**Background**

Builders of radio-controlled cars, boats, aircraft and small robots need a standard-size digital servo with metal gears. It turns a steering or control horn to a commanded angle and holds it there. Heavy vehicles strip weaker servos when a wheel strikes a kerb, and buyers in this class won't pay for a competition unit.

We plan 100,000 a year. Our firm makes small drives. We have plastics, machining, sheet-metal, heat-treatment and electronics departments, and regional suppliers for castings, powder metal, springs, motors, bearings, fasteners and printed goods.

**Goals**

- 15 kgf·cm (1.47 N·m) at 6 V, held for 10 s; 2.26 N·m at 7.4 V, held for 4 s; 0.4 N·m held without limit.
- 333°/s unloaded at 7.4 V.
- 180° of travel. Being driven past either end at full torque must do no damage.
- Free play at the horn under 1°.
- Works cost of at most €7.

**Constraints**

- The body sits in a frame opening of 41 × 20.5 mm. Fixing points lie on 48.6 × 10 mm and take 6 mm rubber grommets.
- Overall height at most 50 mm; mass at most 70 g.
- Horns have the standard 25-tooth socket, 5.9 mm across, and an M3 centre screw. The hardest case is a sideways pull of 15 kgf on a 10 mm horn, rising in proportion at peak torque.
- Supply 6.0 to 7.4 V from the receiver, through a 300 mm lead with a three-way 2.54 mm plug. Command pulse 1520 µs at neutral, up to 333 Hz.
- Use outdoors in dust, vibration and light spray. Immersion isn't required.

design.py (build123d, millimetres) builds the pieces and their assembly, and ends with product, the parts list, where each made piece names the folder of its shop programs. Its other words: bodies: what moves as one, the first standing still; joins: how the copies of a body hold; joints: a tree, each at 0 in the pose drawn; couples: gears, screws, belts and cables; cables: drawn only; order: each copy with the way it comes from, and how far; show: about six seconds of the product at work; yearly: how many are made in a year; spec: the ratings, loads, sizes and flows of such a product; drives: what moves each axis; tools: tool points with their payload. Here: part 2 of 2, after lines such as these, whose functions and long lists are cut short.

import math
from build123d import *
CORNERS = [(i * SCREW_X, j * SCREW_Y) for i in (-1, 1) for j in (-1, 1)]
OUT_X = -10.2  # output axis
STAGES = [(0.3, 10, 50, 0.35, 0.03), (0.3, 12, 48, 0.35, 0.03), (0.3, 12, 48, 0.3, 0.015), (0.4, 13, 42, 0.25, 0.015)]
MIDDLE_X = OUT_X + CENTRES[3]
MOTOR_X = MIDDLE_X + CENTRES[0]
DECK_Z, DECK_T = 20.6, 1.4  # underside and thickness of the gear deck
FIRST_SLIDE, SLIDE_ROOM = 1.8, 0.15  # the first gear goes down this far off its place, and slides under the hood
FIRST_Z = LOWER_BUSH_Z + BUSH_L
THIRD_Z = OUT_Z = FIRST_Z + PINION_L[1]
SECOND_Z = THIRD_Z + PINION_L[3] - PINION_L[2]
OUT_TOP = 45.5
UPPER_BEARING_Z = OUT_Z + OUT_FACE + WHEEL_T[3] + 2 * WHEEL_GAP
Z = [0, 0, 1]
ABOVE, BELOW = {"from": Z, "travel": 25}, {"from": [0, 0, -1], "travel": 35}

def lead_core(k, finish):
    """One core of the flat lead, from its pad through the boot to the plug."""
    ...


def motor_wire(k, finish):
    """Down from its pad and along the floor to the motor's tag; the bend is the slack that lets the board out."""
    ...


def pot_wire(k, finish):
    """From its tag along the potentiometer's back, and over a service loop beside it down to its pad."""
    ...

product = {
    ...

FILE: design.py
    "bodies": {
        "case": ["Middle shell-1"],
        "output": ["Output shaft-1", "Output gear-1", "Stop pin-1", "Upper inner ring-1", "Lower inner ring-1", "Potentiometer shaft-1"],
        "third gear": ["Third wheel-1", "Third pinion-1"],
        "second gear": ["Second wheel-1", "Second pinion-1"],
        "first gear": ["First wheel-1", "First pinion-1"],
        "rotor": ["Motor rotor-1", "Motor pinion-1"],
    },
    "joins": [
        ["First pinion-1", "First wheel-1", "press"],
        ["Second pinion-1", "Second wheel-1", "press"],
        ["Third pinion-1", "Third wheel-1", "press"],
        ["Motor pinion-1", "Motor rotor-1", "press"],
        ["Stop pin-1", "Output gear-1", "glue"],
        ["Output shaft-1", "Output gear-1", "press"],
        ["Potentiometer shaft-1", "Output shaft-1", "press"],
        ["Upper outer ring-1", "Top shell-1", "press"],
        ["Lower outer ring-1", "Middle shell-1", "press"],
        ["Pin bush-1", "Middle shell-1", "press"],
        ["Pin bush-2", "Top shell-1", "press"],
        ["Pin bush-3", "Top shell-1", "press"],
        ["Pin bush-4", "Middle shell-1", "press"],
        ["Motor screw-1", "Motor-1", "glue"],  # thread locker
        ["Motor screw-2", "Motor-1", "glue"],
        ["Boot-1", "Middle shell-1", "clamp"],  # the bottom shell is the clamp's other half
        ["Label-1", "Top shell-1", "glue"],
    ],
    "joints": [
        {"name": "output", "type": "hinge", "on": "case", "moves": "output", "at": [OUT_X, 0, UPPER_BEARING_Z], "axis": Z, "range": [-90, 90]},
        {"name": "third gear", "type": "hinge", "on": "case", "moves": "third gear", "at": [MIDDLE_X, 0, THIRD_Z], "axis": Z},
        {"name": "second gear", "type": "hinge", "on": "case", "moves": "second gear", "at": [MOTOR_X, 0, SECOND_Z], "axis": Z},
        {"name": "first gear", "type": "hinge", "on": "case", "moves": "first gear", "at": [MIDDLE_X, 0, FIRST_Z], "axis": Z},
        {"name": "rotor", "type": "hinge", "on": "case", "moves": "rotor", "at": [MOTOR_X, 0, DECK_Z], "axis": Z},
    ],
    "couples": [
        {"follows": "third gear", "drive": "output", "ratio": -STAGES[3][2] / STAGES[3][1], "between": ["Third pinion-1", "Output gear-1"]},
        {"follows": "second gear", "drive": "third gear", "ratio": -STAGES[2][2] / STAGES[2][1], "between": ["Second pinion-1", "Third wheel-1"]},
        {"follows": "first gear", "drive": "second gear", "ratio": -STAGES[1][2] / STAGES[1][1], "between": ["First pinion-1", "Second wheel-1"]},
        {"follows": "rotor", "drive": "first gear", "ratio": -STAGES[0][2] / STAGES[0][1], "between": ["Motor pinion-1", "First wheel-1"]},
    ],
    "drives": [{"joint": "output", "by": ["Motor-1", "Motor rotor-1"], "rated": 1.47, "peak": 2.26, "speed": 333, "brake": False}],
    # The load is a pull of 15 kgf across the axis, 10 mm out on a horn that comes loose and isn't drawn
    "tools": [{"on": "Output shaft-1", "at": [OUT_X, -10, OUT_TOP], "payload_kg": 15}],
    # Rails: 6.0 to 7.4 V, limited to 3.15 A, from the receiver by the red and black cores to J1.2 and J1.3;
    #   3.3 V, 10 mA, from the regulator U2 to the controller U1 and the potentiometer.
    # Motor: interlocked H-bridge Q1 to Q4 (over 10 A) with the shunt R8, by the red and black wires from the pads M1.
    # Potentiometer: analogue input of U1, by three wires from the pads RV1.
    # Position pulse (1520 us neutral, to 333 Hz): the white core to J1.1. The bridge brakes the motor; there is no stop button, and cutting the supply stops it.
    # The wires are soldered at both ends and crimped in the plug; these joins and the firmware of U1 are left out
    "cables": [
        lead_core(-1, "white plastic"), lead_core(0, "red plastic"), lead_core(1, "black plastic"),
        motor_wire(0, "red plastic"), motor_wire(1, "black plastic"),
        pot_wire(0, "red plastic"), pot_wire(1, "white plastic"), pot_wire(2, "black plastic"),
    ],
    "order": [
        {"put": ["Middle shell-1"]},
        {"put": ["Pin bush-1", "Pin bush-4"], **ABOVE},
        {"put": ["Lower inner ring-1", "Lower outer ring-1"], **ABOVE},
        {"group": "motor", "steps": [{"put": ["Motor-1", "Motor rotor-1"]}, {"put": ["Motor pinion-1"], **ABOVE}]},
        {"put": ["@motor"], **BELOW},
        {"put": ["Motor screw-1", "Motor screw-2"], **ABOVE},
        {"group": "first gear", "steps": [{"put": ["First wheel-1"]}, {"put": ["First pinion-1"], **ABOVE}]},
        {"put": ["@first gear"], "path": [[-FIRST_SLIDE, 0, 0], [0, 0, 25]]},
        {"put": ["Middle pin-1"], **ABOVE},
        {"group": "second gear", "steps": [{"put": ["Second wheel-1"]}, {"put": ["Second pinion-1"], **ABOVE}]},
        {"put": ["@second gear"], **ABOVE},
        {"group": "output", "steps": [{"put": ["Output gear-1"]}, {"put": ["Output shaft-1"], **BELOW}, {"put": ["Stop pin-1"], **BELOW}]},
        {"put": ["@output"], **ABOVE},
        {"group": "third gear", "steps": [{"put": ["Third wheel-1"]}, {"put": ["Third pinion-1"], **BELOW}]},
        {"put": ["@third gear"], **ABOVE},
        {"group": "top", "steps": [{"put": ["Top shell-1"]}, {"put": ["Pin bush-2", "Pin bush-3"], **BELOW}, {"put": ["Upper inner ring-1", "Upper outer ring-1"], **BELOW}]},
        {"put": ["@top"], **ABOVE},
        # The servo is turned over; the slot is in view and is set to neutral. Lead and potentiometer come soldered to the board
        {"put": ["Potentiometer-1", "Potentiometer shaft-1"], **BELOW},
        {"put": ["Potentiometer screw-1", "Potentiometer screw-2"], **BELOW},  # the board lies beside the case on its wires
        {"put": ["Board-1"], **BELOW},
        {"put": ["Boot-1"], **BELOW},  # then the motor's wires are soldered, and neutral is stored through the pad TP1
        {"put": ["Bottom shell-1"], **BELOW},
        {"put": [f"Case screw-{k + 1}" for k in range(len(CORNERS))], **BELOW},
        {"put": ["Label-1"], **ABOVE},
        {"put": ["Plug-1"], **ABOVE},  # it comes on the lead, which is threaded through the boot and soldered before the board goes in
    ],
    "show": [
        {"move": {"output": 90}, "seconds": 1.2},
        {"move": {"output": -90}, "seconds": 2.2},
        {"move": {"output": 45}, "seconds": 1.6},
        {"move": {"output": 0}, "seconds": 1},
    ],
    "spec": {
        "grams": 64,
        "volts": 7.4,
        "mates": [["Output shaft-1", "M3"]],
        "loads": [{"joint": "output", "newton_metres": 2.26}],
    },
}
